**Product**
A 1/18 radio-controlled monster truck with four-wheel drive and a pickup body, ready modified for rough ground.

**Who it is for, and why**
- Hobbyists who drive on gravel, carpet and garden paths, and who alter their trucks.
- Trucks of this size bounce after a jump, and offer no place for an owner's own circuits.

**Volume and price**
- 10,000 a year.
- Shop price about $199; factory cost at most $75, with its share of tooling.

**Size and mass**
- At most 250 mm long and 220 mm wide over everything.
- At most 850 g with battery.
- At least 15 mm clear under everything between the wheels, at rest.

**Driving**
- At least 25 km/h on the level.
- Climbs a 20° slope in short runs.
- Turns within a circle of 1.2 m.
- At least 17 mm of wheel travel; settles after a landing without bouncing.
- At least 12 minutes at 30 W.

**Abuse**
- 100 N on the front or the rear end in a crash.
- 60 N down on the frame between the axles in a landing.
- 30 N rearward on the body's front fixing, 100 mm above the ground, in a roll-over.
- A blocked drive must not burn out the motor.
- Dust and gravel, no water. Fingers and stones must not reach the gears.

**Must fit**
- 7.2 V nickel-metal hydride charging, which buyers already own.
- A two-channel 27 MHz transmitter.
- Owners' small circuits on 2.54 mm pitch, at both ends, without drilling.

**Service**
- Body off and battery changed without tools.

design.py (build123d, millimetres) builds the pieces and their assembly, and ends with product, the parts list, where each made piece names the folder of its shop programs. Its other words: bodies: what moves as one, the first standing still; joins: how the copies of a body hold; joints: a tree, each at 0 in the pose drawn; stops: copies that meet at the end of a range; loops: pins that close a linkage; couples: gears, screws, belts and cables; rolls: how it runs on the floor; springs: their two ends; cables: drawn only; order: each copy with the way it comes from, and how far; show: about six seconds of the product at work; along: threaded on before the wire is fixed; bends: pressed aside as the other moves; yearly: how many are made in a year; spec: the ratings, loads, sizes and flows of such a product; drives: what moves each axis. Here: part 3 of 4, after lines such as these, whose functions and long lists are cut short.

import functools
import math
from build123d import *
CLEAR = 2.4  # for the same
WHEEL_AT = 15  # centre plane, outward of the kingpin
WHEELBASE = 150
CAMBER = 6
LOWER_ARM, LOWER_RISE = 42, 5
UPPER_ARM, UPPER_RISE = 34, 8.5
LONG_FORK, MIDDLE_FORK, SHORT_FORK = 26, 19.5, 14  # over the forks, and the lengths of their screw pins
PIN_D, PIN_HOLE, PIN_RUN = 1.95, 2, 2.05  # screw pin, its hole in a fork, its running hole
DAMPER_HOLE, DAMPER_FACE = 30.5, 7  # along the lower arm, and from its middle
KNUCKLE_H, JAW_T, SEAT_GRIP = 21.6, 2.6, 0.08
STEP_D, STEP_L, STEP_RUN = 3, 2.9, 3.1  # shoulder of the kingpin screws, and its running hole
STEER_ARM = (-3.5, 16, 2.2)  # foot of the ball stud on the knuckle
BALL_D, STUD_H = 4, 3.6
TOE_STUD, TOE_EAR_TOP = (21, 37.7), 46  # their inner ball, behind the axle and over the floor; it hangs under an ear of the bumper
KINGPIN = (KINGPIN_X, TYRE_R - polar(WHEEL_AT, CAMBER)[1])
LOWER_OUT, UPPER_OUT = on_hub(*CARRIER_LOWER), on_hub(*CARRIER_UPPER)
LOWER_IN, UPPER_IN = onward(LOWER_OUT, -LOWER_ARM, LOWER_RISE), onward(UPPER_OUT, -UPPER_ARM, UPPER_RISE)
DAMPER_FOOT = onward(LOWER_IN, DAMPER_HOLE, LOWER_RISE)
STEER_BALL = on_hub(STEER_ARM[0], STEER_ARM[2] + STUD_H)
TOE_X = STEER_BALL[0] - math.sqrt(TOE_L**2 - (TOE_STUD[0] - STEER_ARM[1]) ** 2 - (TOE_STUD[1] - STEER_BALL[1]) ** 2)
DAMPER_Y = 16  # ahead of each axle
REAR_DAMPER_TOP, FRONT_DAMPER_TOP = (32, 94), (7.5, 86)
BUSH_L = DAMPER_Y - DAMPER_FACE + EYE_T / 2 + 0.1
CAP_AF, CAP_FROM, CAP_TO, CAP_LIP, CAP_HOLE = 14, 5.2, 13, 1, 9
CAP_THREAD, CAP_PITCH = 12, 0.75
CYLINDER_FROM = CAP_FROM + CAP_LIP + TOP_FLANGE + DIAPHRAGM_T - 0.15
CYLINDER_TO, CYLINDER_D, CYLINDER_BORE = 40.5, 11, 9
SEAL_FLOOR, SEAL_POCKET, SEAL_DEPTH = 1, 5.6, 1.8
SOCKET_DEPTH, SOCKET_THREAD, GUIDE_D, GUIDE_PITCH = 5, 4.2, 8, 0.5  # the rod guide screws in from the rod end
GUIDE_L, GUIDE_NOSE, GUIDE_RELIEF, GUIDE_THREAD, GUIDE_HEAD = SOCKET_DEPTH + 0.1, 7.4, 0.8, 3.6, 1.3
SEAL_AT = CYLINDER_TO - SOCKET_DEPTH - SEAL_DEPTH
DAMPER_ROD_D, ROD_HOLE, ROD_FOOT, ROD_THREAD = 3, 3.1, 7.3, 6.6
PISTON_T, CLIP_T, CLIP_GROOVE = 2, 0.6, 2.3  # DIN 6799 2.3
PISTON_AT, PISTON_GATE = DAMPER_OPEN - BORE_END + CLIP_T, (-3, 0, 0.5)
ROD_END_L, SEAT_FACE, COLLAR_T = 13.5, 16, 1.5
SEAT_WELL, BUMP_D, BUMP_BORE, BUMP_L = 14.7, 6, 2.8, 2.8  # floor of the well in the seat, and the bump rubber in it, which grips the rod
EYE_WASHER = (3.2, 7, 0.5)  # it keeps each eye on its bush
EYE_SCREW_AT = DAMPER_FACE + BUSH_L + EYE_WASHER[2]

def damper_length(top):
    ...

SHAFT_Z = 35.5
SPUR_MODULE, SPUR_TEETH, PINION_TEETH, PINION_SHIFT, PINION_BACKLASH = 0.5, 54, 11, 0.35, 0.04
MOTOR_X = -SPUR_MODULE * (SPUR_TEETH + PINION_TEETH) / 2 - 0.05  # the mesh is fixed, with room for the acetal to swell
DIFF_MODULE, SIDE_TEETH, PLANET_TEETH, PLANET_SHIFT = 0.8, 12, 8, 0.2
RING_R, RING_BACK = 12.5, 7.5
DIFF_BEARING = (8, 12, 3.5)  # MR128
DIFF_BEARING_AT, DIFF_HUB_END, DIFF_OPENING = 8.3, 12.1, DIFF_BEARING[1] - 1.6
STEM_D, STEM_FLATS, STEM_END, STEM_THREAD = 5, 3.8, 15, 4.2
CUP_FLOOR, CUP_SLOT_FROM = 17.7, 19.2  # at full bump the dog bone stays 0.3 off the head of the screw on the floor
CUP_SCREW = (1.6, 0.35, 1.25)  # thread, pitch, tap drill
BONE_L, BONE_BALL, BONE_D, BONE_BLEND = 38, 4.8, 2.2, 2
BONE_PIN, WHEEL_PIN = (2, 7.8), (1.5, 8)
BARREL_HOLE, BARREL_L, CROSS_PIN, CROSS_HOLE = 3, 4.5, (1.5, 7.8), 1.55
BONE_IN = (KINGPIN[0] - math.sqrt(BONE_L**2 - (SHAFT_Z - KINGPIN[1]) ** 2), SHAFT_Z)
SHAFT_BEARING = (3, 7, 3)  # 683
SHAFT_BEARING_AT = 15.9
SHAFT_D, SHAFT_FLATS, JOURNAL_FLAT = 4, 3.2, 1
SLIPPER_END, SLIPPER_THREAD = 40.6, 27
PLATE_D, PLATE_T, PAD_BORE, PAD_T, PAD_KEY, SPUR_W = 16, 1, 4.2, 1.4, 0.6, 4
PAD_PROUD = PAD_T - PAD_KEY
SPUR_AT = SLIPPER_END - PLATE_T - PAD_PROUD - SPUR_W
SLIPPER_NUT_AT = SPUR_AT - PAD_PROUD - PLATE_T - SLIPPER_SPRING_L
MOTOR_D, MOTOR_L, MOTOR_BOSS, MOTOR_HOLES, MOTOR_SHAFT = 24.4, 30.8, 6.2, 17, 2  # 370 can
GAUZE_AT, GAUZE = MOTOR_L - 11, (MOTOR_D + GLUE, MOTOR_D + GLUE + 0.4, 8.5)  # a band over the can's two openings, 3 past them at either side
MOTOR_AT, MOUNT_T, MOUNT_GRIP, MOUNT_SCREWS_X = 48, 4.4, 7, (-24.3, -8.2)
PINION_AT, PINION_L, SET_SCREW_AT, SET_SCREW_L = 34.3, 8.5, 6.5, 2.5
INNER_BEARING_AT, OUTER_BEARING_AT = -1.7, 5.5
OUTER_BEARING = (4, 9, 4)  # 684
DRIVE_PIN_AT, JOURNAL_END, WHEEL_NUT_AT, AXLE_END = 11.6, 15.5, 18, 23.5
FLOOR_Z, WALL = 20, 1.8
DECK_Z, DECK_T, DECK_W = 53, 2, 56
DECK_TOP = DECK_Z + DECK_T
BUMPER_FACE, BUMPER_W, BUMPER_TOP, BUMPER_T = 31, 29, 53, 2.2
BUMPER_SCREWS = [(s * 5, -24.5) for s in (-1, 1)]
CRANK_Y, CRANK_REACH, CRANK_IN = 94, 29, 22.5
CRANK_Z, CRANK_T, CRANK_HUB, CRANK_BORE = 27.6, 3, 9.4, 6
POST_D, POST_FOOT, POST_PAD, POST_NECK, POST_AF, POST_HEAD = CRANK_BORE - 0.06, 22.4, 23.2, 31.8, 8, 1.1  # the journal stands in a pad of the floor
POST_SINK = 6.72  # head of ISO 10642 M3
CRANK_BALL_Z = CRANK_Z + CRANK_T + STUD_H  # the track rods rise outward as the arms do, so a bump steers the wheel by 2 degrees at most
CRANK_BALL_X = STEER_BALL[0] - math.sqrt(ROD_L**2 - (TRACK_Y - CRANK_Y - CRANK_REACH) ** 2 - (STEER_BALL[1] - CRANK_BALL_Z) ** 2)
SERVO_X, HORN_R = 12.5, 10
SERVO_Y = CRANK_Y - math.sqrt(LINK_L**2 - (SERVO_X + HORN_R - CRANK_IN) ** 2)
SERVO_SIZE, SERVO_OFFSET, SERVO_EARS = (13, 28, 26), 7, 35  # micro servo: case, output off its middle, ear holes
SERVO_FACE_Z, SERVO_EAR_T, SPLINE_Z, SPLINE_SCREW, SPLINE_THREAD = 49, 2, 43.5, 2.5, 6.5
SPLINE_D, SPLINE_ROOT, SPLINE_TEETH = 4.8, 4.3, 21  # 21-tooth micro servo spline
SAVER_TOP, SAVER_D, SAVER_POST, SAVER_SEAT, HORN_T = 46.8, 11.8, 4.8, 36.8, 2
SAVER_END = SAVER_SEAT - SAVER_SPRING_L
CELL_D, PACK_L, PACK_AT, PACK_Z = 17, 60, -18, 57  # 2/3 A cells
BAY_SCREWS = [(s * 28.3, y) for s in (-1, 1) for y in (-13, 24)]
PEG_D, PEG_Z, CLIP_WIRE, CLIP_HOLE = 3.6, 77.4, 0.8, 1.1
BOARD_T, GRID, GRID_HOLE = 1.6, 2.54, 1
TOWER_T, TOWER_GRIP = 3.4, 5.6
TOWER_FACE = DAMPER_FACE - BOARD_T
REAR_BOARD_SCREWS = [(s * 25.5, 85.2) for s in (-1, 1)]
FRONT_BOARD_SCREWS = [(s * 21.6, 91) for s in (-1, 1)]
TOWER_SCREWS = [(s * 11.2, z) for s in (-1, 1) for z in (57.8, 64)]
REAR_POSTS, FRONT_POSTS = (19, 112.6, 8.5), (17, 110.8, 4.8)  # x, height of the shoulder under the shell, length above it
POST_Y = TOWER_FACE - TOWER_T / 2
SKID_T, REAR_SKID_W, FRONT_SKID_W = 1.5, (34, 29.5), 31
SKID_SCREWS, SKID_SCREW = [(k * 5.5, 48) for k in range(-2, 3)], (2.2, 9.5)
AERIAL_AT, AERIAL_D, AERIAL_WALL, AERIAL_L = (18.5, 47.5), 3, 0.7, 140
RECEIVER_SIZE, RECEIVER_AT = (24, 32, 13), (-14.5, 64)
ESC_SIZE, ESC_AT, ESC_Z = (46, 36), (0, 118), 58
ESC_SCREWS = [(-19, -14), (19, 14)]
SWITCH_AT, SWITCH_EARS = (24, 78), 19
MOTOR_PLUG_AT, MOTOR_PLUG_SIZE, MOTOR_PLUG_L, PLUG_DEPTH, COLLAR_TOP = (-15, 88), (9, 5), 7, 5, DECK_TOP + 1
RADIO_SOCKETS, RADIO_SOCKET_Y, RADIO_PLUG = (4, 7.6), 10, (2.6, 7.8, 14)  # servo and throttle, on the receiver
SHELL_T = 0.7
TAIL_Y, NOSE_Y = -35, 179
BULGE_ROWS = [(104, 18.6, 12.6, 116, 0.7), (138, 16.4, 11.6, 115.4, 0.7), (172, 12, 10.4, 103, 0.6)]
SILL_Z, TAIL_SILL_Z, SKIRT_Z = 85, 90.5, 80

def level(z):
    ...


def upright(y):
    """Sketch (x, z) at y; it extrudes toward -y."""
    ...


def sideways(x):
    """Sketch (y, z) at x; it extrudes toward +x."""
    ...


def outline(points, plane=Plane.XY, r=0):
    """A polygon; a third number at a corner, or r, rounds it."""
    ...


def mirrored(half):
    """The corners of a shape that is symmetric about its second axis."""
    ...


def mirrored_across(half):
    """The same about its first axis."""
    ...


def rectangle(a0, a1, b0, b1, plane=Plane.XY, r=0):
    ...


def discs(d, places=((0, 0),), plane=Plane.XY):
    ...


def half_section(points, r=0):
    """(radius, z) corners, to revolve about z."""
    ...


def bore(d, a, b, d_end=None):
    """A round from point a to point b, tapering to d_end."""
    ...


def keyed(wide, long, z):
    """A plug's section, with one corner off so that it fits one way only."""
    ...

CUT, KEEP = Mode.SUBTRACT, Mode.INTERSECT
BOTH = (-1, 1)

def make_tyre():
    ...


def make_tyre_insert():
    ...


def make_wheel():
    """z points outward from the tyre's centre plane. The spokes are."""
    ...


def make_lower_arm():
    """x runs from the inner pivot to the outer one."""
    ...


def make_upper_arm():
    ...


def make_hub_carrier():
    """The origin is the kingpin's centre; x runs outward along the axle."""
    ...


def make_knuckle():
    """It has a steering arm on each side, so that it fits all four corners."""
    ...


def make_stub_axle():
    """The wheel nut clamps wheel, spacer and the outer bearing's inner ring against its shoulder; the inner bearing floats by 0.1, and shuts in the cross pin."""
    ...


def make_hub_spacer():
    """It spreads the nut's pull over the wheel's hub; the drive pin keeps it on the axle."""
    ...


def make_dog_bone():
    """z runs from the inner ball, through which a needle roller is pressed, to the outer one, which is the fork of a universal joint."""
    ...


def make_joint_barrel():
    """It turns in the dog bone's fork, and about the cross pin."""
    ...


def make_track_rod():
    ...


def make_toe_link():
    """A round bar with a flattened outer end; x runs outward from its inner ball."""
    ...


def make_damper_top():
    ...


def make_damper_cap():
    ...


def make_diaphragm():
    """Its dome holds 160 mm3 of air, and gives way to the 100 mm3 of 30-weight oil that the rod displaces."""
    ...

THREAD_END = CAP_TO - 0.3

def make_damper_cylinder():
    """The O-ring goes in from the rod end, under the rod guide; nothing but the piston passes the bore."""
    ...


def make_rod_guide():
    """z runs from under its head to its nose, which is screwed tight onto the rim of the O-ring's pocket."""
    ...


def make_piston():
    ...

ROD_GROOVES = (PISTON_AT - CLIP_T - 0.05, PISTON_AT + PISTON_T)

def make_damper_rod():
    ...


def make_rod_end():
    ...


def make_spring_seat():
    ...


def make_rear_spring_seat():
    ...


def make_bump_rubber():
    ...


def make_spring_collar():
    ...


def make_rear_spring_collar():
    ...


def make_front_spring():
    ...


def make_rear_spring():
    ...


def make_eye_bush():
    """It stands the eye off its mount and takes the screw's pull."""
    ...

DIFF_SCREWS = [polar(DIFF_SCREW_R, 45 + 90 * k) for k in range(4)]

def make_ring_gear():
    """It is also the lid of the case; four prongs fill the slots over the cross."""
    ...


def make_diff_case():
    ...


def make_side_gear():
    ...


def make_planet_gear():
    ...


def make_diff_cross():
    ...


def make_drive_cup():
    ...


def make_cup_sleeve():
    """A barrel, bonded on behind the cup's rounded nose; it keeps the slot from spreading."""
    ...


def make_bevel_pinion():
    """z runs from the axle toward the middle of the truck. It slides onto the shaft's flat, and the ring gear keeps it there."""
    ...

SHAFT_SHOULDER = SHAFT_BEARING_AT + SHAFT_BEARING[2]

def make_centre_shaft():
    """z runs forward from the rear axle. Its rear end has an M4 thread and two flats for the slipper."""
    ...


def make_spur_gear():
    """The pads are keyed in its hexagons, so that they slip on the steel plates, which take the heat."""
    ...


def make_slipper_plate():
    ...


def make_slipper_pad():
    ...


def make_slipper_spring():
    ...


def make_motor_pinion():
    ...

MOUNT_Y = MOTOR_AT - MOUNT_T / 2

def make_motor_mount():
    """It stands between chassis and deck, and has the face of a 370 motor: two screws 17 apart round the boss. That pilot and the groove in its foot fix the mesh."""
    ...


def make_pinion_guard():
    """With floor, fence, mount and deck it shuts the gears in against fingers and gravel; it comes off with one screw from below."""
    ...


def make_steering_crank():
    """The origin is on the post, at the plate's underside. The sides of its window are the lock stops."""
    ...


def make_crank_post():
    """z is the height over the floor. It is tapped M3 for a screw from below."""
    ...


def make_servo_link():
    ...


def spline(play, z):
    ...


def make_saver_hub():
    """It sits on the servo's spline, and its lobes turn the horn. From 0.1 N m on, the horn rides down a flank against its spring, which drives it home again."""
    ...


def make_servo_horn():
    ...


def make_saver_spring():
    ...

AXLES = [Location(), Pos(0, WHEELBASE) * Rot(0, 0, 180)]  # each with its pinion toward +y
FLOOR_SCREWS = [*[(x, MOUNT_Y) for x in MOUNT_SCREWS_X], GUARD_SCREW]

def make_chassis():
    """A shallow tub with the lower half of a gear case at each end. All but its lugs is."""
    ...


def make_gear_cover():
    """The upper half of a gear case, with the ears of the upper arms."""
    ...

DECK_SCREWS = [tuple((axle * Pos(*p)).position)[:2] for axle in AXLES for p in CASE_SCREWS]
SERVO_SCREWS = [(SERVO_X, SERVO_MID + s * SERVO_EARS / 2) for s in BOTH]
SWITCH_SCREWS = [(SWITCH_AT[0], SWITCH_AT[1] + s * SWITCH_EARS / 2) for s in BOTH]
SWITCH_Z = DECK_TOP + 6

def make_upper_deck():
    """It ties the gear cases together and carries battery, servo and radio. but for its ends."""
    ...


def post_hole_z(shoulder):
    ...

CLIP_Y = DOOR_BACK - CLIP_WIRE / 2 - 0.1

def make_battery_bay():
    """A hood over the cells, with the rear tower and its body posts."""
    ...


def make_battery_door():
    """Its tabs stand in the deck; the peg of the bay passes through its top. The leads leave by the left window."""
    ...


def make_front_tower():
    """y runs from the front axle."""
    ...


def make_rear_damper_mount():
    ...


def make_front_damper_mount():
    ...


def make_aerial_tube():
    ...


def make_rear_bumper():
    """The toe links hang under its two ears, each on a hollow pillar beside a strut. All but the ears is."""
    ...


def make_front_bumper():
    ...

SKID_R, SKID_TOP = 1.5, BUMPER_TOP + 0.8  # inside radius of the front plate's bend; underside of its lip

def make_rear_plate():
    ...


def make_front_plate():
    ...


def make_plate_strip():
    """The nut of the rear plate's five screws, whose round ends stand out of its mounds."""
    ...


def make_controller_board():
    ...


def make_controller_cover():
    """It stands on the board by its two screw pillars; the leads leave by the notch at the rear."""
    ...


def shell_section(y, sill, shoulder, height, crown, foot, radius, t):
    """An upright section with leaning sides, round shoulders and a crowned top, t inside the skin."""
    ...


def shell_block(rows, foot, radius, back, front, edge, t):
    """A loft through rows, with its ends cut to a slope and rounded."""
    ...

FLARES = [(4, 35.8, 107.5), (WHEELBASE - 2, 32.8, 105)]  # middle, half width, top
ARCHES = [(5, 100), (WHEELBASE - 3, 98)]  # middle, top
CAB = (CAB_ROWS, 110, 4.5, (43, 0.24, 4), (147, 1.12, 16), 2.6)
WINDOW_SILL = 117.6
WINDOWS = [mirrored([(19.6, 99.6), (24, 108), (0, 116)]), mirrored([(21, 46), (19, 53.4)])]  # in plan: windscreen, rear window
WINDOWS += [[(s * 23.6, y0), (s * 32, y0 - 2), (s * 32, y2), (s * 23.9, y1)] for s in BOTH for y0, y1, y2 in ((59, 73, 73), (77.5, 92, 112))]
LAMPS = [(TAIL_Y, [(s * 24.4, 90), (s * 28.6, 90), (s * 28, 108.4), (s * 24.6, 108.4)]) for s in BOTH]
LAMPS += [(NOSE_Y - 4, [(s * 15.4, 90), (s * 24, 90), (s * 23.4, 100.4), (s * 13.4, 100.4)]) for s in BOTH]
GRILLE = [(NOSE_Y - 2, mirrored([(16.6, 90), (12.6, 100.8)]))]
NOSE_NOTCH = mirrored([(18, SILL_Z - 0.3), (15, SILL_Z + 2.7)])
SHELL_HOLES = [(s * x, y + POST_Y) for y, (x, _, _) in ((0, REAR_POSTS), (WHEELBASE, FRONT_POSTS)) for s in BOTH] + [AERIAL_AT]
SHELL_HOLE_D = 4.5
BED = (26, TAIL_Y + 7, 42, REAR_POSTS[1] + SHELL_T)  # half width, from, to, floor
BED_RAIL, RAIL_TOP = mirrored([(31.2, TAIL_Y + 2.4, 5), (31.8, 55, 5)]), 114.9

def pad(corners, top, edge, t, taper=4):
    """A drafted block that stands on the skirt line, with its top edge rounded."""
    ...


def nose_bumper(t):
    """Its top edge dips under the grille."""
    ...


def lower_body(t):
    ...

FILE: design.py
def cab(t):
    """Its windows lie 0.5 deep."""
    with BuildPart() as recesses:
        with BuildSketch(level(WINDOW_SILL - t)):
            for window in WINDOWS:
                add(outline(window))
            if t:
                offset(amount=t, kind=Kind.INTERSECTION)
        extrude(amount=20)
        add(shell_block(*CAB, t + 0.5), mode=CUT)
    with BuildPart() as block:
        add(shell_block(*CAB, t))
        add(recesses.part, mode=CUT)
    return block.part


def relief(panels, proud, t):
    """Panels that stand proud of the nose and the tail, from the bumpers up."""
    with BuildPart() as raised:
        for y, corners in panels:
            with BuildSketch(upright(y)):
                add(outline(corners))
                if t:
                    offset(amount=-t, kind=Kind.INTERSECTION)
            extrude(amount=9, both=True)
        add(lower_body(t + proud), mode=KEEP)
    return raised.part


@functools.cache
def shell_form(t):
    """The pickup body as a solid, t inside the shell's skin. Its sides and bed are."""
    with BuildPart() as form:
        add(lower_body(t))
        add(pad(BED_RAIL, RAIL_TOP, 1.4, t))
        extrude(rectangle(-BED[0] + 1 - t, BED[0] - 1 + t, BED[1] + 1 - t, BED[2] - 1 + t, level(BED[3] - t), 4 + t), amount=5, taper=-20, mode=CUT)
        add(cab(t))
        for y, wide, top in FLARES:
            with BuildPart(mode=Mode.PRIVATE) as flare:
                extrude(outline([(y - 36 + t, SKIRT_Z), (y - 19 + t / 2, top + 4 - t, 14), (y + 19 - t / 2, top + 4 - t, 14), (y + 32 - t, SKIRT_Z)], Plane.YZ), amount=45, both=True)
                extrude(outline(mirrored([(wide + 1 - t, SKIRT_Z), (wide - 0.4 - t, top - 3 - t / 2, 5 - t), (wide - 10 - t / 2, top + 2 - t)]), upright(y)), amount=45, both=True, mode=KEEP)
            add(flare.part)
        loft([shell_section(*row, 98, 2.5, t) for row in BULGE_ROWS])
        for s in BOTH:  # seats of the front body posts
            extrude(discs(10 - 2 * t, [(s * FRONT_POSTS[0], WHEELBASE + POST_Y)], level(FRONT_POSTS[1] + SHELL_T - t)), amount=-3, taper=-20)
        add(relief(LAMPS, -0.5, t))
        add(relief(GRILLE, -1, t))
        add(pad(mirrored([(34.4, TAIL_Y - 2.6, 4), (34.6, TAIL_Y + 14, 2)]), 98.4, 1.6, t))
        add(nose_bumper(t))
    return form.part


def make_shell():
    with BuildPart() as shell:
        add(shell_form(0))
        add(shell_form(SHELL_T), mode=CUT)
        extrude(outline(trim_line() + [(NOSE_Y + 10, SKIRT_Z - 5), (TAIL_Y - 10, SKIRT_Z - 5)], Plane.YZ), amount=50, both=True, mode=CUT)
        extrude(outline(NOSE_NOTCH, upright(NOSE_Y)), amount=10, both=True, mode=CUT)
        extrude(discs(SHELL_HOLE_D, SHELL_HOLES, level(105)), amount=12, mode=CUT)
    return shell.part


def trim_line():
    """The lower edge seen from the side: sills and wheel arches."""
    (rear, rear_top), (front, front_top) = ARCHES
    return [(TAIL_Y - 10, TAIL_SILL_Z), (rear - 23, TAIL_SILL_Z), (rear - 16, rear_top, 7), (rear + 17, rear_top, 7), (rear + 26, SILL_Z),
            (front - 27, SILL_Z), (front - 17, front_top, 7), (front + 14, front_top, 7), (front + 21, SILL_Z), (NOSE_Y + 10, SILL_Z)]


# ---------------------------------------------------------------- bought parts

def screw(head, shank, recess):
    """A cross-recessed screw from the corners of its head (top first) and of its shank."""
    top = head[0][1]
    with BuildPart() as part:
        revolve(half_section([(0, top), *head, *shank, (0, shank[-1][1])]), Axis.Z)
        wing = outline(mirrored([(recess * 0.2, top - recess * 0.42), (recess / 2, top + 0.01)]), Plane.XZ)
        for angle in (0, 90):
            extrude(Rot(0, 0, angle) * wing, amount=recess * 0.11, both=True, mode=CUT)
    return part.part


def pan(d, h):
    return [(d * 0.3, h), (d / 2, h * 0.5, h * 0.4), (d / 2, 0)]


def pointed(d, length, start=0):
    return [(d / 2, -start), (d / 2, 0.8 * d - length), (0.1 * d, -length)]


def tapping_screw(d, length):
    return screw(pan(1.9 * d, 0.83 * d), pointed(d, length), d)


def round_ended_screw(d, length):
    return screw(pan(1.9 * d, 0.83 * d), [(d / 2, 0), (d / 2, -length, 0.45 * d)], d)


def countersunk_screw(d, length):
    return screw([(d, 0)], [(d / 2, -d / 2), (d / 2, 1.2 * d - length), (0.05 * d, -length)], d)


def plain(d, length, start=0):
    return [(d / 2, -start), (d / 2, 0.12 * d - length), (0.38 * d, -length)]


def socket_screw(corners, key, deep):
    top = corners[0][1]
    with BuildPart() as part:
        revolve(half_section([(0, top), *corners, (0, corners[-1][1])]), Axis.Z)
        with BuildSketch(level(top)):
            RegularPolygon(key / 2, 6, major_radius=False)
        extrude(amount=-deep, mode=CUT)
    return part.part


def pan_screw(d, length):
    head = {2: (4, 1.6), 2.5: (5, 2.1)}[d]  # ISO 7045
    return screw(pan(*head), plain(d, length), d)


PIN_THREAD, STUD_THREAD = (2.3, 4.5), (2.2, 4.4)


def screw_pin(length):
    """A plain hinge pin with a short thread under its head."""
    d, grip = PIN_THREAD
    return screw(pan(4.4, 1.5), [(d / 2, 0), (d / 2, -grip), (PIN_D / 2, -grip), (PIN_D / 2, 0.3 - length), (PIN_D / 2 - 0.3, -length)], 2.4)


def step_screw():
    d, grip = STUD_THREAD
    return screw(pan(4.6, 1.5), [(STEP_D / 2, 0), (STEP_D / 2, -STEP_L), (d / 2, -STEP_L), (d / 2, 0.6 - STEP_L - grip), (0.6, -STEP_L - grip)], 2.4)


def ball_stud():
    d, grip = STUD_THREAD
    with BuildPart() as stud:
        with BuildSketch():
            RegularPolygon(2, 6, major_radius=False)
        extrude(amount=0.8)
        revolve(half_section([(0, -grip), (0.6, -grip), (d / 2, 0.6 - grip), (d / 2, 0.4), (0.9, 0.8), (0.9, STUD_H), (0, STUD_H)]), Axis.Z)
        with Locations((0, 0, STUD_H)):
            Sphere(BALL_D / 2)
    return stud.part


def nut(d, across, height, collar=0):
    with BuildPart() as part:
        with BuildSketch():
            RegularPolygon(across / 2, 6, major_radius=False)
        extrude(amount=height)
        if collar:
            revolve(half_section([(0, height), (0.47 * across, height), (0.4 * across, collar), (0, collar)]), Axis.Z)
        Hole(d / 2)
    return part.part


def ring(inside, outside, height):
    with BuildPart() as part:
        extrude(discs(outside), amount=height)
        Hole(inside / 2)
    return part.part


def bearing(size):
    """Inner and outer ring."""
    inside, outside, width = size
    shoulder = inside + 0.32 * (outside - inside)
    return ring(inside, shoulder, width), ring(shoulder + 0.2, outside, width)


def spring_pin(d, length):
    """ISO 8752 as fitted, with its slit shut."""
    with BuildPart() as pin:
        extrude(discs(d + 0.04), amount=length)
        chamfer(pin.edges().filter_by(GeomType.CIRCLE), 0.1 * d)
        Hole(0.3 * d)
    return pin.part


def needle(d, length):
    with BuildPart() as pin:
        extrude(discs(d), amount=length / 2, both=True)
        chamfer(pin.edges().filter_by(GeomType.CIRCLE), 0.2 * d)
    return pin.part


def e_clip():
    with BuildPart() as clip:
        add(ring(CLIP_GROOVE, 6, CLIP_T))
        extrude(outline(mirrored_across([(0, 0.97), (1, 0.97), (3.2, 1.7)])), amount=CLIP_T, mode=CUT)
    return clip.part


def o_ring(inside, cord):
    with BuildPart() as part:
        Torus((inside + cord) / 2, cord / 2)
    return part.part


CLIP_LOOP = (-7.4, 2.2, 2.2)  # its middle and radius


def body_clip():
    """An R-clip; its straight leg lies on x, through a post at the origin."""
    x, y, r = CLIP_LOOP
    hug = PEG_D / 2 + CLIP_WIRE / 2 + 0.1
    with BuildPart() as clip:
        with BuildLine():
            Line((7, 0), (x, 0))
            loop = CenterArc((x, y), r, -90, -230)
            Spline(loop @ 1, (-3.2, 1.4), (-1.7, 1.7), (0, hug), (1.7, 1.7), (3.2, 1.1), (6, 2.8), tangents=(loop % 1, (1, 1)))
        with BuildSketch(sideways(7)):
            Circle(CLIP_WIRE / 2)
        sweep()
    return clip.part


MOTOR_TAGS = [(s * 8.5, 0) for s in BOTH]


def motor_can():
    """z runs from its face to its end bell."""
    r = MOTOR_D / 2
    with BuildPart() as can:
        revolve(half_section([(1.03, -1.8), (MOTOR_BOSS / 2, -1.8), (MOTOR_BOSS / 2, 0), (r, 0, 1), (r, MOTOR_L, 0.5), (4, MOTOR_L), (4, MOTOR_L + 2), (1.03, MOTOR_L + 2)]), Axis.Z)
        extrude(discs(2.5, [(0, s * MOTOR_HOLES / 2) for s in BOTH]), amount=4.5, mode=CUT)
        for x, y in MOTOR_TAGS:
            extrude(rectangle(x - 0.3, x + 0.3, y - 1.4, y + 1.4, level(MOTOR_L)), amount=4)
            extrude(rectangle(x * 1.3, x * 1.6, -3.5, 3.5, level(MOTOR_L - 8)), amount=2.5, mode=CUT)
    return can.part


MOTOR_FLAT = 0.7


def motor_armature():
    tip = PINION_AT - MOTOR_AT + 0.3
    with BuildPart() as shaft:
        add(bore(MOTOR_SHAFT, (0, 0, tip), (0, 0, MOTOR_L + 2.6)))
        extrude(rectangle(MOTOR_FLAT, 2, -1, 1, level(tip)), amount=9.5, mode=CUT)
    return shaft.part


def servo_case():
    """It drops through the deck from above, output down; the origin is under its output."""
    wide, long, high = SERVO_SIZE
    with BuildPart() as case:
        extrude(rectangle(-wide / 2, wide / 2, SERVO_OFFSET - long / 2, SERVO_OFFSET + long / 2, level(SERVO_FACE_Z), 1), amount=high)
        extrude(rectangle(-wide / 2, wide / 2, SERVO_OFFSET - SERVO_EARS / 2 - 2.5, SERVO_OFFSET + SERVO_EARS / 2 + 2.5, level(DECK_TOP), 1), amount=SERVO_EAR_T)
        extrude(discs(11, plane=level(SERVO_FACE_Z)), amount=SAVER_TOP + 0.2 - SERVO_FACE_Z)
        extrude(discs(CLEAR, [(0, SERVO_OFFSET + s * SERVO_EARS / 2) for s in BOTH], level(DECK_TOP)), amount=SERVO_EAR_T, mode=CUT)
        extrude(discs(SPLINE_D + 0.06, plane=level(SAVER_TOP)), amount=6, mode=CUT)
    return case.part


def servo_output():
    with BuildPart() as shaft:
        extrude(spline(0, SPLINE_Z), amount=SAVER_TOP + 0.2 - SPLINE_Z)
        add(bore(SPLINE_D, (0, 0, SAVER_TOP + 0.2), (0, 0, SAVER_TOP + 5.95)))
        add(bore(SPLINE_SCREW, (0, 0, SPLINE_Z), (0, 0, SPLINE_Z + SPLINE_THREAD)), mode=CUT)
    return shaft.part


AERIAL_CAP = (4.2, 7, 6)  # across, long, and how far it slips on


def aerial_cap():
    d, long, on = AERIAL_CAP
    with BuildPart() as cap:
        revolve(half_section([(0, 0), (AERIAL_D / 2 - 0.1, 0), (AERIAL_D / 2 - 0.1, -on), (d / 2, -on), (d / 2, long - on, 1), (0, long - on)]), Axis.Z)
    return cap.part


def battery_pack():
    """Six cells in shrink film, three wide and two long; z runs along them."""
    with BuildPart() as pack:
        cells = [(k * (CELL_D - 0.2), 0) for k in (-1, 0, 1)]
        extrude(discs(CELL_D, cells), amount=PACK_L)
        extrude(rectangle(-CELL_D, CELL_D, -CELL_D / 2 + 2, CELL_D / 2 - 2), amount=PACK_L)
        for z in (0, PACK_L - 0.6):
            extrude(discs(CELL_D - 3.4, cells, level(z)), amount=0.6, mode=CUT)
            extrude(discs(7, cells, level(z)), amount=0.6)
    return pack.part


def receiver():
    wide, long, high = RECEIVER_SIZE
    with BuildPart() as case:
        extrude(rectangle(-wide / 2, wide / 2, -long / 2, long / 2, r=1.5), amount=high)
        with Locations(*[(x, RADIO_SOCKET_Y) for x in RADIO_SOCKETS]):
            add(extrude(keyed(*(size - 0.04 for size in RADIO_PLUG[:2]), high), amount=-PLUG_DEPTH, mode=Mode.PRIVATE), mode=CUT)
        extrude(rectangle(3, 9, -long / 2 + 3, -long / 2 + 13, level(high), 1.5), amount=2.5)  # crystal
    return case.part


def radio_plug():
    """The origin is at the socket's mouth."""
    with BuildPart() as plug:
        extrude(keyed(*RADIO_PLUG[:2], -PLUG_DEPTH), amount=RADIO_PLUG[2])
    return plug.part


def motor_connector(plug):
    """Half of a polarised two-pole connector. The socket is pressed into the deck from above, and the motor's plug enters it from below."""
    wide, long = MOTOR_PLUG_SIZE
    with BuildPart() as half:
        extrude(keyed(wide, long, DECK_Z), amount=-MOTOR_PLUG_L if plug else MOTOR_PLUG_L)
        if not plug:
            extrude(rectangle(-wide / 2 - 1, wide / 2 + 1, -long / 2 - 1, long / 2 + 1, level(COLLAR_TOP), 0.6), amount=1)
        extrude(keyed(wide - 1.6, long - 1.6, DECK_Z), amount=PLUG_DEPTH, mode=Mode.ADD if plug else CUT)
    return half.part


PLUG_SIZE = (10, 11, 6)


def battery_connector(plug):
    """Half of a polarised two-pole connector; they meet at y = 0."""
    wide, long, high = PLUG_SIZE
    nose = outline([(-4, 1), (4, 1), (4, 3.6), (2.6, 5), (-4, 5)], upright(0))
    with BuildPart() as half:
        extrude(rectangle(-wide / 2, wide / 2, 0, -long if plug else long, r=0.6), amount=high)
        extrude(nose, amount=-PLUG_DEPTH, mode=Mode.ADD if plug else CUT)
    return half.part


def slide_switch():
    with BuildPart() as switch:
        extrude(rectangle(-3, 3, -SWITCH_EARS / 2 - 2.2, SWITCH_EARS / 2 + 2.2, r=1), amount=0.6)
        extrude(rectangle(-3, 3, -6.5, 6.5), amount=-5)
        extrude(rectangle(-1.5, 1.5, 0, 3, level(0.6), 0.4), amount=4)
        extrude(discs(CLEAR, [(0, s * SWITCH_EARS / 2) for s in BOTH]), amount=1, mode=CUT)
    return switch.part


# ---------------------------------------------------------------- places

X, Y, Z = Vector(1, 0, 0), Vector(0, 1, 0), Vector(0, 0, 1)
CORNERS = [(-1, 0), (1, 0), (-1, WHEELBASE), (1, WHEELBASE)]  # side, axle
CORNER_NAMES = ["rear left", "rear right", "front left", "front right"]


def at(origin, z=Z, x=None):
    """A place whose z axis points the given way."""
    return Location(Plane(origin, x_dir=x or (Y if abs(Vector(z).X) > 0.9 else X), z_dir=z))


def point(corner, xz, y=0):
    return Vector(corner[0] * xz[0], corner[1] + y, xz[1])


def link(corner, xz, rise):
    """x points outward and rises by the angle."""
    return Pos(point(corner, xz)) * Rot(0, 0, 90 - 90 * corner[0]) * Rot(0, -rise, 0)


def hub(corner):
    return link(corner, KINGPIN, CAMBER)


def outward(corner):
    return Plane(hub(corner)).x_dir


def kingpin(corner):
    return Plane(hub(corner)).z_dir


def on_axle(corner, station=0):
    return at(point(corner, KINGPIN) + outward(corner) * station, outward(corner), kingpin(corner))


def end_way(corner):
    """Toward the nearer end of the truck."""
    return Y if corner[1] else -Y


def bone_way(corner):
    return (point(corner, KINGPIN) - point(corner, BONE_IN)).normalized()


def bone(corner):
    return at(point(corner, BONE_IN), bone_way(corner), bone_way(corner).cross(Y) * corner[0])


def output(corner):
    return at((0, corner[1], SHAFT_Z), X * corner[0], Z)


def damper_top(corner):
    return FRONT_DAMPER_TOP if corner[1] else REAR_DAMPER_TOP


def damper_way(corner):
    return (point(corner, DAMPER_FOOT) - point(corner, damper_top(corner))).normalized()


def damper(corner, station=0):
    way = damper_way(corner)
    return at(point(corner, damper_top(corner), DAMPER_Y) + way * station, way, Y.cross(way))


def damper_foot(corner, station=0):
    way = -damper_way(corner)
    return at(point(corner, DAMPER_FOOT, DAMPER_Y) + way * station, way, Y.cross(way))


def outer_ball(corner):
    return point(corner, STEER_BALL, -STEER_ARM[1])


def inner_ball(corner):
    if corner[1]:
        return Vector(corner[0] * CRANK_BALL_X, CRANK_Y + CRANK_REACH, CRANK_BALL_Z)
    return Vector(corner[0] * TOE_X, -TOE_STUD[0], TOE_STUD[1])


def between(a, b):
    way = (b - a).normalized()
    return at(a, Z - way * way.Z, way)


def on_shaft(y, x=X):
    return at((0, y, SHAFT_Z), Y, x)


def inner_stud(corner):
    """It stands on the steering crank, or hangs under the rear bumper's ear."""
    way = Z if corner[1] else -Z
    return at(inner_ball(corner) - way * STUD_H, way, X if corner[1] else Y)


HORN_BALL, CRANK_BALL = Vector(SERVO_X + HORN_R, SERVO_Y, STEER_BALL[1]), Vector(CRANK_IN, CRANK_Y, STEER_BALL[1])
DIFFS = [axle * at((0, 0, SHAFT_Z), X, -Y) for axle in AXLES]  # z points to the ring gear: right at the rear, left in front

PLANETS = [diff * Rot(0, 0, 90 * k) * Rot(0, 90, 0) * Rot(0, 0, 180 / PLANET_TEETH) for diff in DIFFS for k in range(4)]
MOTOR = at((MOTOR_X, MOTOR_AT, SHAFT_Z), Y)
MOTOR_SCREWS = [at((MOTOR_X, MOTOR_AT - MOUNT_T, SHAFT_Z + s * MOTOR_HOLES / 2), -Y) for s in BOTH]
PINION, SPUR = at((MOTOR_X, PINION_AT, SHAFT_Z), Y), on_shaft(SPUR_AT) * Rot(0, 0, 180 / SPUR_TEETH)
SERVO = Pos(SERVO_X, SERVO_Y)
ESC = Pos(*ESC_AT, ESC_Z)
FRONT = Pos(0, WHEELBASE)
RECEIVER_TOP = Vector(*RECEIVER_AT, DECK_TOP + RECEIVER_SIZE[2])
PLUG_AT, RADIO_PLUGS = RECEIVER_TOP - X * 5, [RECEIVER_TOP + (x, RADIO_SOCKET_Y, 0) for x in RADIO_SOCKETS]
BOARD_SCREWS = [Vector(x, y, z) for y, screws in ((0, REAR_BOARD_SCREWS), (WHEELBASE, FRONT_BOARD_SCREWS)) for x, z in screws]
POSTS = [Vector(s * x, y + POST_Y, post_hole_z(z)) for y, (x, z, _) in ((0, REAR_POSTS), (WHEELBASE, FRONT_POSTS)) for s in BOTH]
CLIPS = [at(p, Z * (1 if (p.X < 0) == (p.Y < 75) else -1), Y if p.Y < 75 else -Y) for p in POSTS] + [at((0, CLIP_Y, PEG_Z), Y, -X)]
SKID_FACE = -BUMPER_FACE - SKID_T

if __name__ == "__main__":
    cover, barrel, bevel_pinion, ring_gear, diff_case = make_gear_cover(), make_joint_barrel(), make_bevel_pinion(), make_ring_gear(), make_diff_case()
    cross, planet, side_gear, cup, sleeve = make_diff_cross(), make_planet_gear(), make_side_gear(), make_drive_cup(), make_cup_sleeve()
    slipper_plate, slipper_pad, dog_bone, stub_axle = make_slipper_plate(), make_slipper_pad(), make_dog_bone(), make_stub_axle()
    lower_arm, upper_arm, carrier, knuckle, track_rod = make_lower_arm(), make_upper_arm(), make_hub_carrier(), make_knuckle(), make_track_rod()
    toe_link, rear_collar, rear_seat = make_toe_link(), make_rear_spring_collar(), make_rear_spring_seat()
    wheel, tyre, insert, spacer = make_wheel(), make_tyre(), make_tyre_insert(), make_hub_spacer()
    top, cap, diaphragm, cylinder, collar = make_damper_top(), make_damper_cap(), make_diaphragm(), make_damper_cylinder(), make_spring_collar()
    guide, rod, piston, rod_end, seat, bush = make_rod_guide(), make_damper_rod(), make_piston(), make_rod_end(), make_spring_seat(), make_eye_bush()
    rear_spring, front_spring, bump_rubber, eye_washer = make_rear_spring(), make_front_spring(), make_bump_rubber(), ring(*EYE_WASHER)
    short_screw, tower_screw, bay_screw, deck_screw = (tapping_screw(2.2, length) for length in (6.5, 8, 9.5, 25))
    eye_screw, flat_screw, small_screw = tapping_screw(2.9, 19), countersunk_screw(2.2, 8), countersunk_screw(1.6, 6)
    plate_screw, board_screw = round_ended_screw(*SKID_SCREW), pan_screw(2, 8)
    motor_screw, cup_screw = socket_screw([(2.25, 2.5), (2.25, 0), *plain(2.5, 8)], 2, 1.3), socket_screw([(1.5, 1.6), (1.5, 0), *plain(CUP_SCREW[0], 6)], 1.5, 0.7)
    board_nut, lock_nut, washer = nut(2, 4, 1.6, 2.2), nut(3, 5.5, 2.4, 4), ring(2.7, 6, 0.5)
    long_pin, middle_pin, short_pin = screw_pin(LONG_FORK), screw_pin(MIDDLE_FORK), screw_pin(SHORT_FORK)
    kingpin_screw, stud, drive_pin, clip, seal, piston_clip = step_screw(), ball_stud(), spring_pin(*WHEEL_PIN), body_clip(), o_ring(3, 1.5), e_clip()
    large_rings, hub_rings, shaft_rings, bone_pin, cross_pin = bearing(DIFF_BEARING), bearing(OUTER_BEARING), bearing(SHAFT_BEARING), needle(*BONE_PIN), needle(*CROSS_PIN)
    assembly = Compound(children=[
        Location() * make_chassis(),  # Chassis-1
        *[axle * cover for axle in AXLES],  # Gear cover
        Location() * make_upper_deck(),  # Upper deck-1
        *[Pos(*p, DECK_TOP) * deck_screw for p in DECK_SCREWS],  # Deck screw
        Location() * make_rear_bumper(),  # Rear bumper-1
        AXLES[1] * make_front_bumper(),  # Front bumper-1
        *[axle * at((*p, FLOOR_Z), -Z) * flat_screw for axle in AXLES for p in BUMPER_SCREWS],  # Countersunk screw
        *[at((*p, FLOOR_Z), -Z) * flat_screw for p in FLOOR_SCREWS],  # Countersunk screw
        Location() * make_rear_plate(),  # Rear plate-1
        at((0, SKID_FACE, SKID_SCREWS[0][1]), -Y) * make_plate_strip(),  # Plate strip-1
        *[at((x, BUMPER_T - BUMPER_FACE + 0.02, z), Y) * plate_screw for x, z in SKID_SCREWS],  # Plate screw
        AXLES[1] * make_front_plate(),  # Front plate-1
        *[AXLES[1] * Pos(*p, SKID_TOP + SKID_T) * small_screw for p in BUMPER_SCREWS],  # Small screw
        Location() * make_battery_bay(),  # Battery bay-1
        *[at((*p, DECK_Z), -Z) * bay_screw for p in BAY_SCREWS],  # Bay screw
        FRONT * make_front_tower(),  # Front tower-1
        *[at((x, WHEELBASE + TOWER_FACE, z), Y) * tower_screw for x, z in TOWER_SCREWS],  # Tower screw
        at((0, DAMPER_FACE, 0), -Y) * make_rear_damper_mount(),  # Rear damper mount-1
        at((0, WHEELBASE + DAMPER_FACE, 0), -Y) * make_front_damper_mount(),  # Front damper mount-1
        *[at(p + Y * (TOWER_FACE - TOWER_T), -Y) * board_screw for p in BOARD_SCREWS],  # Board screw
        *[at(p + Y * DAMPER_FACE, Y) * board_nut for p in BOARD_SCREWS],  # Board nut
        at((0, PACK_AT, PACK_Z + CELL_D / 2), Y) * battery_pack(),  # Battery-1
        Location() * make_battery_door(),  # Battery door-1
        Location() * make_shell(),  # Shell-1
        *[place * clip for place in CLIPS],  # Body clip
        Pos(*AERIAL_AT, DECK_TOP + 2) * make_aerial_tube(),  # Aerial tube-1
        Pos(*AERIAL_AT, DECK_TOP + 2 + AERIAL_L) * aerial_cap(),  # Aerial cap-1
        Pos(*RECEIVER_AT, DECK_TOP) * receiver(),  # Receiver-1
        Pos(PLUG_AT) * battery_connector(False),  # Battery socket-1
        Pos(PLUG_AT) * battery_connector(True),  # Battery plug-1
        Pos(*MOTOR_PLUG_AT) * motor_connector(False),  # Motor socket-1
        Pos(*MOTOR_PLUG_AT) * motor_connector(True),  # Motor plug-1
        *[Pos(p) * radio_plug() for p in RADIO_PLUGS],  # Radio plug
        Pos(*SWITCH_AT, SWITCH_Z) * slide_switch(),  # Switch-1
        ESC * make_controller_board(),  # Controller board-1
        ESC * make_controller_cover(),  # Controller cover-1
        *[ESC * Pos(*p, BOARD_T + 1.5) * tower_screw for p in ESC_SCREWS],  # Tower screw
        *[Pos(*p, SWITCH_Z + 0.6) * short_screw for p in SWITCH_SCREWS],  # Short screw
        *[Pos(x, MOUNT_Y, DECK_TOP) * short_screw for x in MOUNT_SCREWS_X],  # Short screw
        *[Pos(*p, DECK_TOP + SERVO_EAR_T) * short_screw for p in SERVO_SCREWS],  # Short screw
        Location() * make_motor_mount(),  # Motor mount-1
        MOTOR * motor_can(),  # Motor-1
        MOTOR * motor_armature(),  # Motor shaft-1
        MOTOR * Pos(0, 0, GAUZE_AT) * ring(*GAUZE),  # Motor gauze-1
        *[place * washer for place in MOTOR_SCREWS],  # Washer
        *[place * Pos(0, 0, 0.5) * motor_screw for place in MOTOR_SCREWS],  # Motor screw
        Location() * make_pinion_guard(),  # Pinion guard-1
        PINION * make_motor_pinion(),  # Motor pinion-1
        PINION * at((MOTOR_FLAT + SET_SCREW_L, 0, SET_SCREW_AT), X) * socket_screw(plain(2, SET_SCREW_L), 0.9, 1),  # Pinion screw-1
        on_shaft(0) * make_centre_shaft(),  # Centre shaft-1
        SPUR * make_spur_gear(),  # Spur gear-1
        *[on_shaft(y, Z) * slipper_plate for y in (SLIPPER_END - PLATE_T, SPUR_AT - PAD_PROUD - PLATE_T)],  # Slipper plate
        *[SPUR * Pos(0, 0, z) * slipper_pad for z in (SPUR_W - PAD_KEY, -PAD_PROUD)],  # Slipper pad
        on_shaft(SLIPPER_NUT_AT) * make_slipper_spring(),  # Slipper spring-1
        at((0, SLIPPER_NUT_AT, SHAFT_Z), -Y) * nut(4, 7, 3.2, 5),  # Slipper nut-1
        *[at((0, y, SHAFT_Z), way) * bevel_pinion for y, way in ((0, Y), (WHEELBASE, -Y))],  # Bevel pinion
        *[axle * on_shaft(SHAFT_BEARING_AT) * shaft_rings[0] for axle in AXLES],  # Shaft bearing inner
        *[axle * on_shaft(SHAFT_BEARING_AT) * shaft_rings[1] for axle in AXLES],  # Shaft bearing outer
        *[diff * ring_gear for diff in DIFFS],  # Ring gear
        *[diff * Rot(180, 0, 0) * diff_case for diff in DIFFS],  # Differential case
        *[diff * Pos(*p, RING_BACK) * small_screw for diff in DIFFS for p in DIFF_SCREWS],  # Small screw
        *[diff * cross for diff in DIFFS],  # Differential cross
        *[place * planet for place in PLANETS],  # Planet gear
        *[output(c) * side_gear for c in CORNERS],  # Side gear
        *[output(c) * Pos(0, 0, DIFF_BEARING_AT) * large_rings[0] for c in CORNERS],  # Large bearing inner
        *[output(c) * Pos(0, 0, DIFF_BEARING_AT) * large_rings[1] for c in CORNERS],  # Large bearing outer
        *[output(c) * cup for c in CORNERS],  # Drive cup
        *[output(c) * Pos(0, 0, CUP_FLOOR) * cup_screw for c in CORNERS],  # Cup screw
        *[output(c) * sleeve for c in CORNERS],  # Cup sleeve
        *[bone(c) * dog_bone for c in CORNERS],  # Dog bone
        *[bone(c) * at((0, 0, 0), X) * bone_pin for c in CORNERS],  # Bone pin
        *[bone(c) * at((0, 0, BONE_L), X) * barrel for c in CORNERS],  # Joint barrel
        *[at(point(c, KINGPIN), Y) * cross_pin for c in CORNERS],  # Cross pin
        *[on_axle(c, DRIVE_PIN_AT) * at((-WHEEL_PIN[1] / 2, 0, 0), X) * drive_pin for c in CORNERS],  # Drive pin
        *[link(c, LOWER_IN, LOWER_RISE) * lower_arm for c in CORNERS],  # Lower arm
        *[link(c, UPPER_IN, UPPER_RISE) * upper_arm for c in CORNERS],  # Upper arm
        *[at(point(c, LOWER_IN) + end_way(c) * LONG_FORK / 2, end_way(c)) * long_pin for c in CORNERS],  # Long hinge pin
        *[at(point(c, xz) + end_way(c) * MIDDLE_FORK / 2, end_way(c)) * middle_pin for xz in (LOWER_OUT, UPPER_IN) for c in CORNERS],  # Middle hinge pin
        *[at(point(c, UPPER_OUT) + end_way(c) * SHORT_FORK / 2, end_way(c)) * short_pin for c in CORNERS],  # Short hinge pin
        *[hub(c) * carrier for c in CORNERS],  # Hub carrier
        *[hub(c) * knuckle for c in CORNERS],  # Knuckle
        *[hub(c) * at(Z * s * (KNUCKLE_H / 2 + STEP_L), Z * s) * kingpin_screw for s in BOTH for c in CORNERS],  # Kingpin
        *[on_axle(c) * stub_axle for c in CORNERS],  # Stub axle
        *[on_axle(c, INNER_BEARING_AT) * large_rings[0] for c in CORNERS],  # Large bearing inner
        *[on_axle(c, INNER_BEARING_AT) * large_rings[1] for c in CORNERS],  # Large bearing outer
        *[on_axle(c, OUTER_BEARING_AT) * hub_rings[0] for c in CORNERS],  # Hub bearing inner
        *[on_axle(c, OUTER_BEARING_AT) * hub_rings[1] for c in CORNERS],  # Hub bearing outer
        *[on_axle(c) * spacer for c in CORNERS],  # Hub spacer
        *[on_axle(c, WHEEL_AT) * wheel for c in CORNERS],  # Wheel
        *[on_axle(c, WHEEL_AT) * Rot(90 + 90 * c[0], 0, 0) * tyre for c in CORNERS],  # Tyre
        *[on_axle(c, WHEEL_AT) * insert for c in CORNERS],  # Tyre insert
        *[on_axle(c, WHEEL_NUT_AT) * lock_nut for c in CORNERS],  # Lock nut
        *[at(outer_ball(c) - kingpin(c) * STUD_H, kingpin(c), outward(c)) * stud for c in CORNERS],  # Ball stud
        *[inner_stud(c) * stud for c in CORNERS],  # Ball stud
        *[Pos(p - Z * STUD_H) * stud for p in (HORN_BALL, CRANK_BALL)],  # Ball stud
        *[between(inner_ball(c), outer_ball(c)) * toe_link for c in CORNERS[:2]],  # Toe link
        *[between(inner_ball(c), outer_ball(c)) * track_rod for c in CORNERS[2:]],  # Track rod
        Pos(0, CRANK_Y, CRANK_Z) * make_steering_crank(),  # Steering crank-1
        Pos(0, CRANK_Y) * make_crank_post(),  # Crank post-1
        at((0, CRANK_Y, FLOOR_Z), -Z) * socket_screw([(POST_SINK / 2, 0), *plain(3, 8, 1.86)], 2, 1.1),  # Post screw-1
        between(HORN_BALL, CRANK_BALL) * make_servo_link(),  # Servo link-1
        SERVO * servo_case(),  # Servo-1
        SERVO * servo_output(),  # Servo output-1
        SERVO * make_saver_hub(),  # Saver hub-1
        SERVO * Pos(0, 0, SAVER_END) * make_saver_spring(),  # Saver spring-1
        SERVO * make_servo_horn(),  # Servo horn-1
        SERVO * Pos(0, 0, SAVER_END - 0.8) * ring(3.2, 9, 0.8),  # Saver washer-1
        SERVO * at((0, 0, SAVER_END - 0.8), -Z) * pan_screw(SPLINE_SCREW, 25),  # Saver screw-1
        *[damper(c) * top for c in CORNERS],  # Damper top
        *[damper(c) * Rot(0, 0, 0 if c[1] else 30) * cap for c in CORNERS],  # Damper cap
        *[damper(c) * diaphragm for c in CORNERS],  # Diaphragm
        *[damper(c) * cylinder for c in CORNERS],  # Damper cylinder
        *[damper(c) * rear_collar for c in CORNERS[:2]],  # Rear spring collar
        *[damper(c) * collar for c in CORNERS[2:]],  # Spring collar
        *[damper(c, SEAL_AT + SEAL_DEPTH + GUIDE_L) * Rot(180, 0, 0) * guide for c in CORNERS],  # Rod guide
        *[damper(c, SEAL_AT + SEAL_DEPTH / 2) * seal for c in CORNERS],  # Rod seal
        *[damper_foot(c) * rod for c in CORNERS],  # Damper rod
        *[damper_foot(c, PISTON_AT) * piston for c in CORNERS],  # Piston
        *[damper_foot(c, z + 0.025) * piston_clip for z in ROD_GROOVES for c in CORNERS],  # Piston clip
        *[damper_foot(c) * rod_end for c in CORNERS],  # Rod end
        *[damper_foot(c) * rear_seat for c in CORNERS[:2]],  # Rear spring seat
        *[damper_foot(c) * seat for c in CORNERS[2:]],  # Spring seat
        *[damper_foot(c, SEAT_WELL) * bump_rubber for c in CORNERS],  # Bump rubber
        *[damper(c, CAP_TO + COLLAR_T) * rear_spring for c in CORNERS[:2]],  # Rear spring
        *[damper(c, CAP_TO + COLLAR_T) * front_spring for c in CORNERS[2:]],  # Front spring
        *[at(point(c, damper_top(c), DAMPER_FACE), Y) * bush for c in CORNERS],  # Eye bush
        *[at(point(c, DAMPER_FOOT, DAMPER_FACE), Y) * bush for c in CORNERS],  # Eye bush
        *[at(point(c, damper_top(c), DAMPER_FACE + BUSH_L), Y) * eye_washer for c in CORNERS],  # Eye washer
        *[at(point(c, DAMPER_FOOT, DAMPER_FACE + BUSH_L), Y) * eye_washer for c in CORNERS],  # Eye washer
        *[at(point(c, damper_top(c), EYE_SCREW_AT), Y) * eye_screw for c in CORNERS],  # Damper top screw
        *[at(point(c, DAMPER_FOOT, EYE_SCREW_AT), Y) * eye_screw for c in CORNERS],  # Damper foot screw
    ])


# ---------------------------------------------------------------- product

def made(material, finish, **more):
    return {"material": material, "finish": finish, **more}


def bought(name, finish="zinc steel", **more):
    return {"bought": name, "finish": finish, **more}


def thread(male, d, pitch, z0, z1, x=0, y=0):
    return {"male": male, "d": d, "pitch": pitch, "from": [x, y, z0], "to": [x, y, z1]}


BLACK, DARK_STEEL, WHITE, TAN = "#2b2b2e plastic", "blackened steel", "#ececee plastic", "#c4b083 plastic"
STIFF, TOUGH, ACETAL = "PA6-GF30", "PA6", "acetal (POM)"
PIN_GRIP = [thread(True, PIN_THREAD[0], -1, 0, -PIN_THREAD[1])]
LARGE_BEARING = "ball bearing MR128ZZ 8x12x3.5"
MOTOR_NAME, SERVO_NAME = "brushed DC motor 370 size 7.2 V 28000 rpm, 15 A stalled, with suppression capacitors", "micro servo 5 V 0.25 N m 0.14 s"
CONNECTOR, MOTOR_CONNECTOR = "polarised two-pole battery connector 20 A", "polarised two-pole panel connector 15 A"

PIECES = {
    **{name: made(STIFF, BLACK) for name in ("Chassis", "Gear cover", "Upper deck", "Battery bay", "Front tower", "Motor mount", "Hub carrier", "Knuckle", "Steering crank",
                                              "Differential case", "Ring gear", "Lower arm", "Upper arm", "Rear bumper", "Front bumper", "Pinion guard")},
    **{name: made(TOUGH, BLACK) for name in ("Battery door", "Track rod", "Toe link", "Servo link", "Servo horn", "Damper top", "Rod end", "Spring seat", "Spring collar",
                                              "Rear spring seat", "Rear spring collar")},
    **{name: made(ACETAL, WHITE) for name in ("Spur gear", "Piston", "Saver hub")},
    **{name: made("zinc", "zinc") for name in ("Bevel pinion", "Planet gear", "Differential cross")},
    "Side gear": made("zinc", "zinc", threads=[thread(False, *CUP_SCREW[:2], STEM_END - STEM_THREAD, STEM_END)]),
    "Saver spring": made("spring steel", DARK_STEEL),
    "Crank post": made("free-cutting steel 11SMnPb30", DARK_STEEL, threads=[thread(False, 3, 0.5, POST_FOOT, POST_NECK + POST_HEAD)]),
    "Rod guide": made("brass C360", "brass", threads=[thread(True, GUIDE_D, GUIDE_PITCH, GUIDE_RELIEF, GUIDE_THREAD)]),
    "Bump rubber": made("rubber NBR", "black rubber"),
    "Hub spacer": made("aluminium 6061-T6", "aluminium"),
    "Drive cup": made(STIFF, "#968a78 plastic"),
    "Joint barrel": made("phosphor bronze", "bronze"),
    "Cup sleeve": made("aluminium 6061-T6", "#968a78 anodised aluminium"),
    "Dog bone": made("free-cutting steel 11SMnPb30", "#a08c70 metal"),
    "Stub axle": made("alloy steel 42CrMo4", DARK_STEEL, threads=[thread(True, 3, 0.5, JOURNAL_END + 1.2, AXLE_END)]),
    "Centre shaft": made("aluminium 7075-T6", "aluminium", threads=[thread(True, SHAFT_D, 0.7, SHAFT_SHOULDER, SLIPPER_THREAD)]),
    "Motor pinion": made("brass C360", "brass"),
    "Slipper plate": made("steel DC01", "zinc steel"),
    "Slipper pad": made("cork", "cork"),
    "Slipper spring": made("spring steel", DARK_STEEL),
    "Wheel": made("ABS", "#8a8580 paint"),
    "Tyre": made("rubber NR", "#38383a rubber"),
    "Tyre insert": made("foam", "grey foam"),
    "Damper cap": made("aluminium 6061-T6", "#1c50b4 anodised aluminium", threads=[thread(False, CAP_THREAD, CAP_PITCH, CYLINDER_FROM - 0.3, CAP_TO)]),
    "Damper cylinder": made("aluminium 6061-T6", "aluminium", threads=[thread(True, CAP_THREAD, CAP_PITCH, CYLINDER_FROM, THREAD_END),
                                                                       thread(False, GUIDE_D, GUIDE_PITCH, CYLINDER_TO - SOCKET_THREAD, CYLINDER_TO)]),
    "Damper rod": made("stainless steel 303", "stainless steel", threads=[thread(True, DAMPER_ROD_D, 0.5, ROD_FOOT, ROD_FOOT + ROD_THREAD)]),
    "Diaphragm": made("rubber NBR", "black rubber"),
    "Eye bush": made(STIFF, BLACK),
    "Front spring": made("spring steel", "#f0461e paint"),
    "Rear spring": made("stainless steel 304", "stainless steel"),
    "Shell": made("PC", "#2a9be6 paint"),
    "Rear plate": made("ABS", WHITE),
    "Front plate": made("ABS", WHITE),
    "Plate strip": made(TOUGH, "#c9b196 plastic"),
    "Rear damper mount": made("phenolic laminate", TAN),
    "Front damper mount": made("phenolic laminate", TAN),
    "Aerial tube": made("PP", BLACK),
    "Controller board": made("FR4", "green"),
    "Controller cover": made("ABS", "#2f7fc0 plastic"),
    "Motor": bought(MOTOR_NAME, material="steel", grams=52, threads=[thread(False, 2.5, 0.45, 0, 4.5, 0, s * MOTOR_HOLES / 2) for s in BOTH]),
    "Motor shaft": bought(MOTOR_NAME, "steel", material="steel"),
    "Motor gauze": bought("woven stainless steel gauze, wire 0.1, openings 0.15, strip 8.5 x 77", "stainless steel", material="stainless steel 304", grams=0.3),
    "Servo": bought(SERVO_NAME, BLACK, material="ABS", grams=16),
    "Servo output": bought(SERVO_NAME, WHITE, material="PA6", grams=1, threads=[thread(False, SPLINE_SCREW, 0.45, SPLINE_Z, SPLINE_Z + SPLINE_THREAD)]),
    "Battery": bought("NiMH battery pack 6 x 2/3A 7.2 V 1100 mAh", "#26262a plastic", grams=125),
    "Receiver": bought("radio receiver 27 MHz 2 channels 5 V", BLACK, material="ABS", grams=11),
    "Battery socket": bought(CONNECTOR, WHITE, material="PA6", grams=1.5),
    "Battery plug": bought(CONNECTOR, WHITE, material="PA6", grams=1.5),
    "Motor socket": bought(MOTOR_CONNECTOR, WHITE, material="PA6", grams=0.7),
    "Motor plug": bought(MOTOR_CONNECTOR, WHITE, material="PA6", grams=0.7),
    "Radio plug": bought("keyed three-pole servo plug, 2.54 pitch", BLACK, material="PA6", grams=0.4),
    "Switch": bought("slide switch 12 V 3 A", BLACK, grams=2),
    "Large bearing inner": bought(LARGE_BEARING, "steel", material="steel", grams=0.4),
    "Large bearing outer": bought(LARGE_BEARING, "steel", material="steel", grams=0.7),
    **{f"Hub bearing {side}": bought("BEARING 684", "steel") for side in ("inner", "outer")},
    **{f"Shaft bearing {side}": bought("BEARING 683", "steel") for side in ("inner", "outer")},
    **{f"{name} hinge pin": bought(f"screw pin 2 x {length}, self-tapping", DARK_STEEL, material="steel", threads=PIN_GRIP)
       for name, length in (("Long", LONG_FORK), ("Middle", MIDDLE_FORK), ("Short", SHORT_FORK))},
    "Kingpin": bought("step screw 3 x 2.9, self-tapping 2.2", DARK_STEEL, material="steel", threads=[thread(True, STUD_THREAD[0], -1, -STEP_L, -STEP_L - STUD_THREAD[1])]),
    "Ball stud": bought("ball stud 4 mm, self-tapping 2.2", "chrome", material="steel", threads=[thread(True, STUD_THREAD[0], -1, 0, -STUD_THREAD[1])]),
    "Body clip": bought("R-clip 0.8 x 16 body clip", material="spring steel", flexible=True),
    "Short screw": bought("TAPPING 2.2x6.5", DARK_STEEL),
    "Tower screw": bought("TAPPING 2.2x8", DARK_STEEL),
    "Bay screw": bought("TAPPING 2.2x9.5", DARK_STEEL),
    "Deck screw": bought("TAPPING 2.2x25", DARK_STEEL),
    "Damper foot screw": bought("TAPPING 2.9x19"),
    "Countersunk screw": bought("WOOD 2.2x8", DARK_STEEL),  # a countersunk thread-forming screw for plastics
    "Small screw": bought("WOOD 1.6x6", DARK_STEEL),  # the same
    "Plate screw": bought("pan head screw for plastics 2.2 x 9.5, round end, self-tapping", material="steel", threads=[thread(True, SKID_SCREW[0], -1, 0, 1 - SKID_SCREW[1])]),
    "Board screw": bought("ISO7045 M2x8", DARK_STEEL),
    "Saver screw": bought("ISO7045 M2.5x25"),
    "Cup screw": bought("ISO4762 M1.6x6", DARK_STEEL),  # with thread locker, as are the motor's, the pinion's and the post's screws
    "Post screw": bought("ISO10642 M3x8", DARK_STEEL),
    "Motor screw": bought("ISO4762 M2.5x8", DARK_STEEL),
    "Damper top screw": bought("TAPPING 2.9x19"),
    "Pinion screw": bought(f"ISO4026 M2x{SET_SCREW_L}", DARK_STEEL),
    "Board nut": bought("ISO10511 M2", DARK_STEEL),
    "Lock nut": bought("ISO10511 M3"),
    "Slipper nut": bought("ISO10511 M4"),
    "Washer": bought("ISO7089 M2.5"),
    "Eye washer": bought("ISO7089 M3", DARK_STEEL),
    "Saver washer": bought("wide washer DIN 9021 3.2 x 9 x 0.8", material="steel"),
    "Aerial cap": bought("soft end cap for 3 mm tube", "black rubber", material="TPE"),
    "Drive pin": bought("slotted spring pin 1.5 x 8, ISO 8752", DARK_STEEL, material="spring steel"),
    "Bone pin": bought("needle roller 2 x 7.8, DIN 5402", "steel", material="bearing steel 100Cr6"),
    "Cross pin": bought("needle roller 1.5 x 7.8, DIN 5402", "steel", material="bearing steel 100Cr6"),
    "Piston clip": bought("DIN6799 2.3", DARK_STEEL),
    "Rod seal": bought("ORING 3x1.5", "red rubber"),
}
PIECES["Rod end"]["threads"] = [thread(False, DAMPER_ROD_D, 0.5, ROD_FOOT - 0.6, ROD_END_L)]
for name, piece in PIECES.items():
    if "bought" not in piece:
        piece["folder"] = name.lower().replace(" ", "_")


def of(name, *numbers):
    return [f"{name}-{n}" for n in numbers or (1,)]


def each(n, *names):
    return [f"{name}-{n}" for name in names]


def bearings(name, n):
    return each(n, f"{name} bearing inner", f"{name} bearing outer")


def hinge(name, on, moves, origin, axis, **more):
    return {"name": name, "type": "hinge", "on": on, "moves": moves, "at": origin, "axis": axis, **more}


def ball(name, on, moves, origin, axis, swing):
    return {"name": name, "type": "ball", "on": on, "moves": moves, "at": origin, "axis": axis, "range": [-swing, swing]}


def put(copies, way, travel=40):
    return {"put": [copies] if isinstance(copies, str) else copies, "from": way, "travel": travel}


def put_along(copies, *moves):
    return {"put": [copies] if isinstance(copies, str) else copies, "path": list(moves)}


def group(name, first, *steps):
    return {"group": name, "steps": [{"put": [first]}, *steps]}


def arm_angle(corner, length):
    """How far the lower arm rises from where it stands until its damper has this length."""
    reach = math.dist(LOWER_IN, damper_top(corner))
    angles = [math.acos((reach**2 + DAMPER_HOLE**2 - d**2) / (2 * reach * DAMPER_HOLE)) for d in (damper_length(damper_top(corner)), length)]
    return math.degrees(angles[0] - angles[1])


SERVO_SWING = 32  # its end points are set on the transmitter: the inner wheel turns 30 degrees, the outer one 19
STANDING = {"steering": 0, **{f"{name} arm": 0 for name in CORNER_NAMES}}


def alone(joint):
    return {name: value for name, value in STANDING.items() if name != joint}
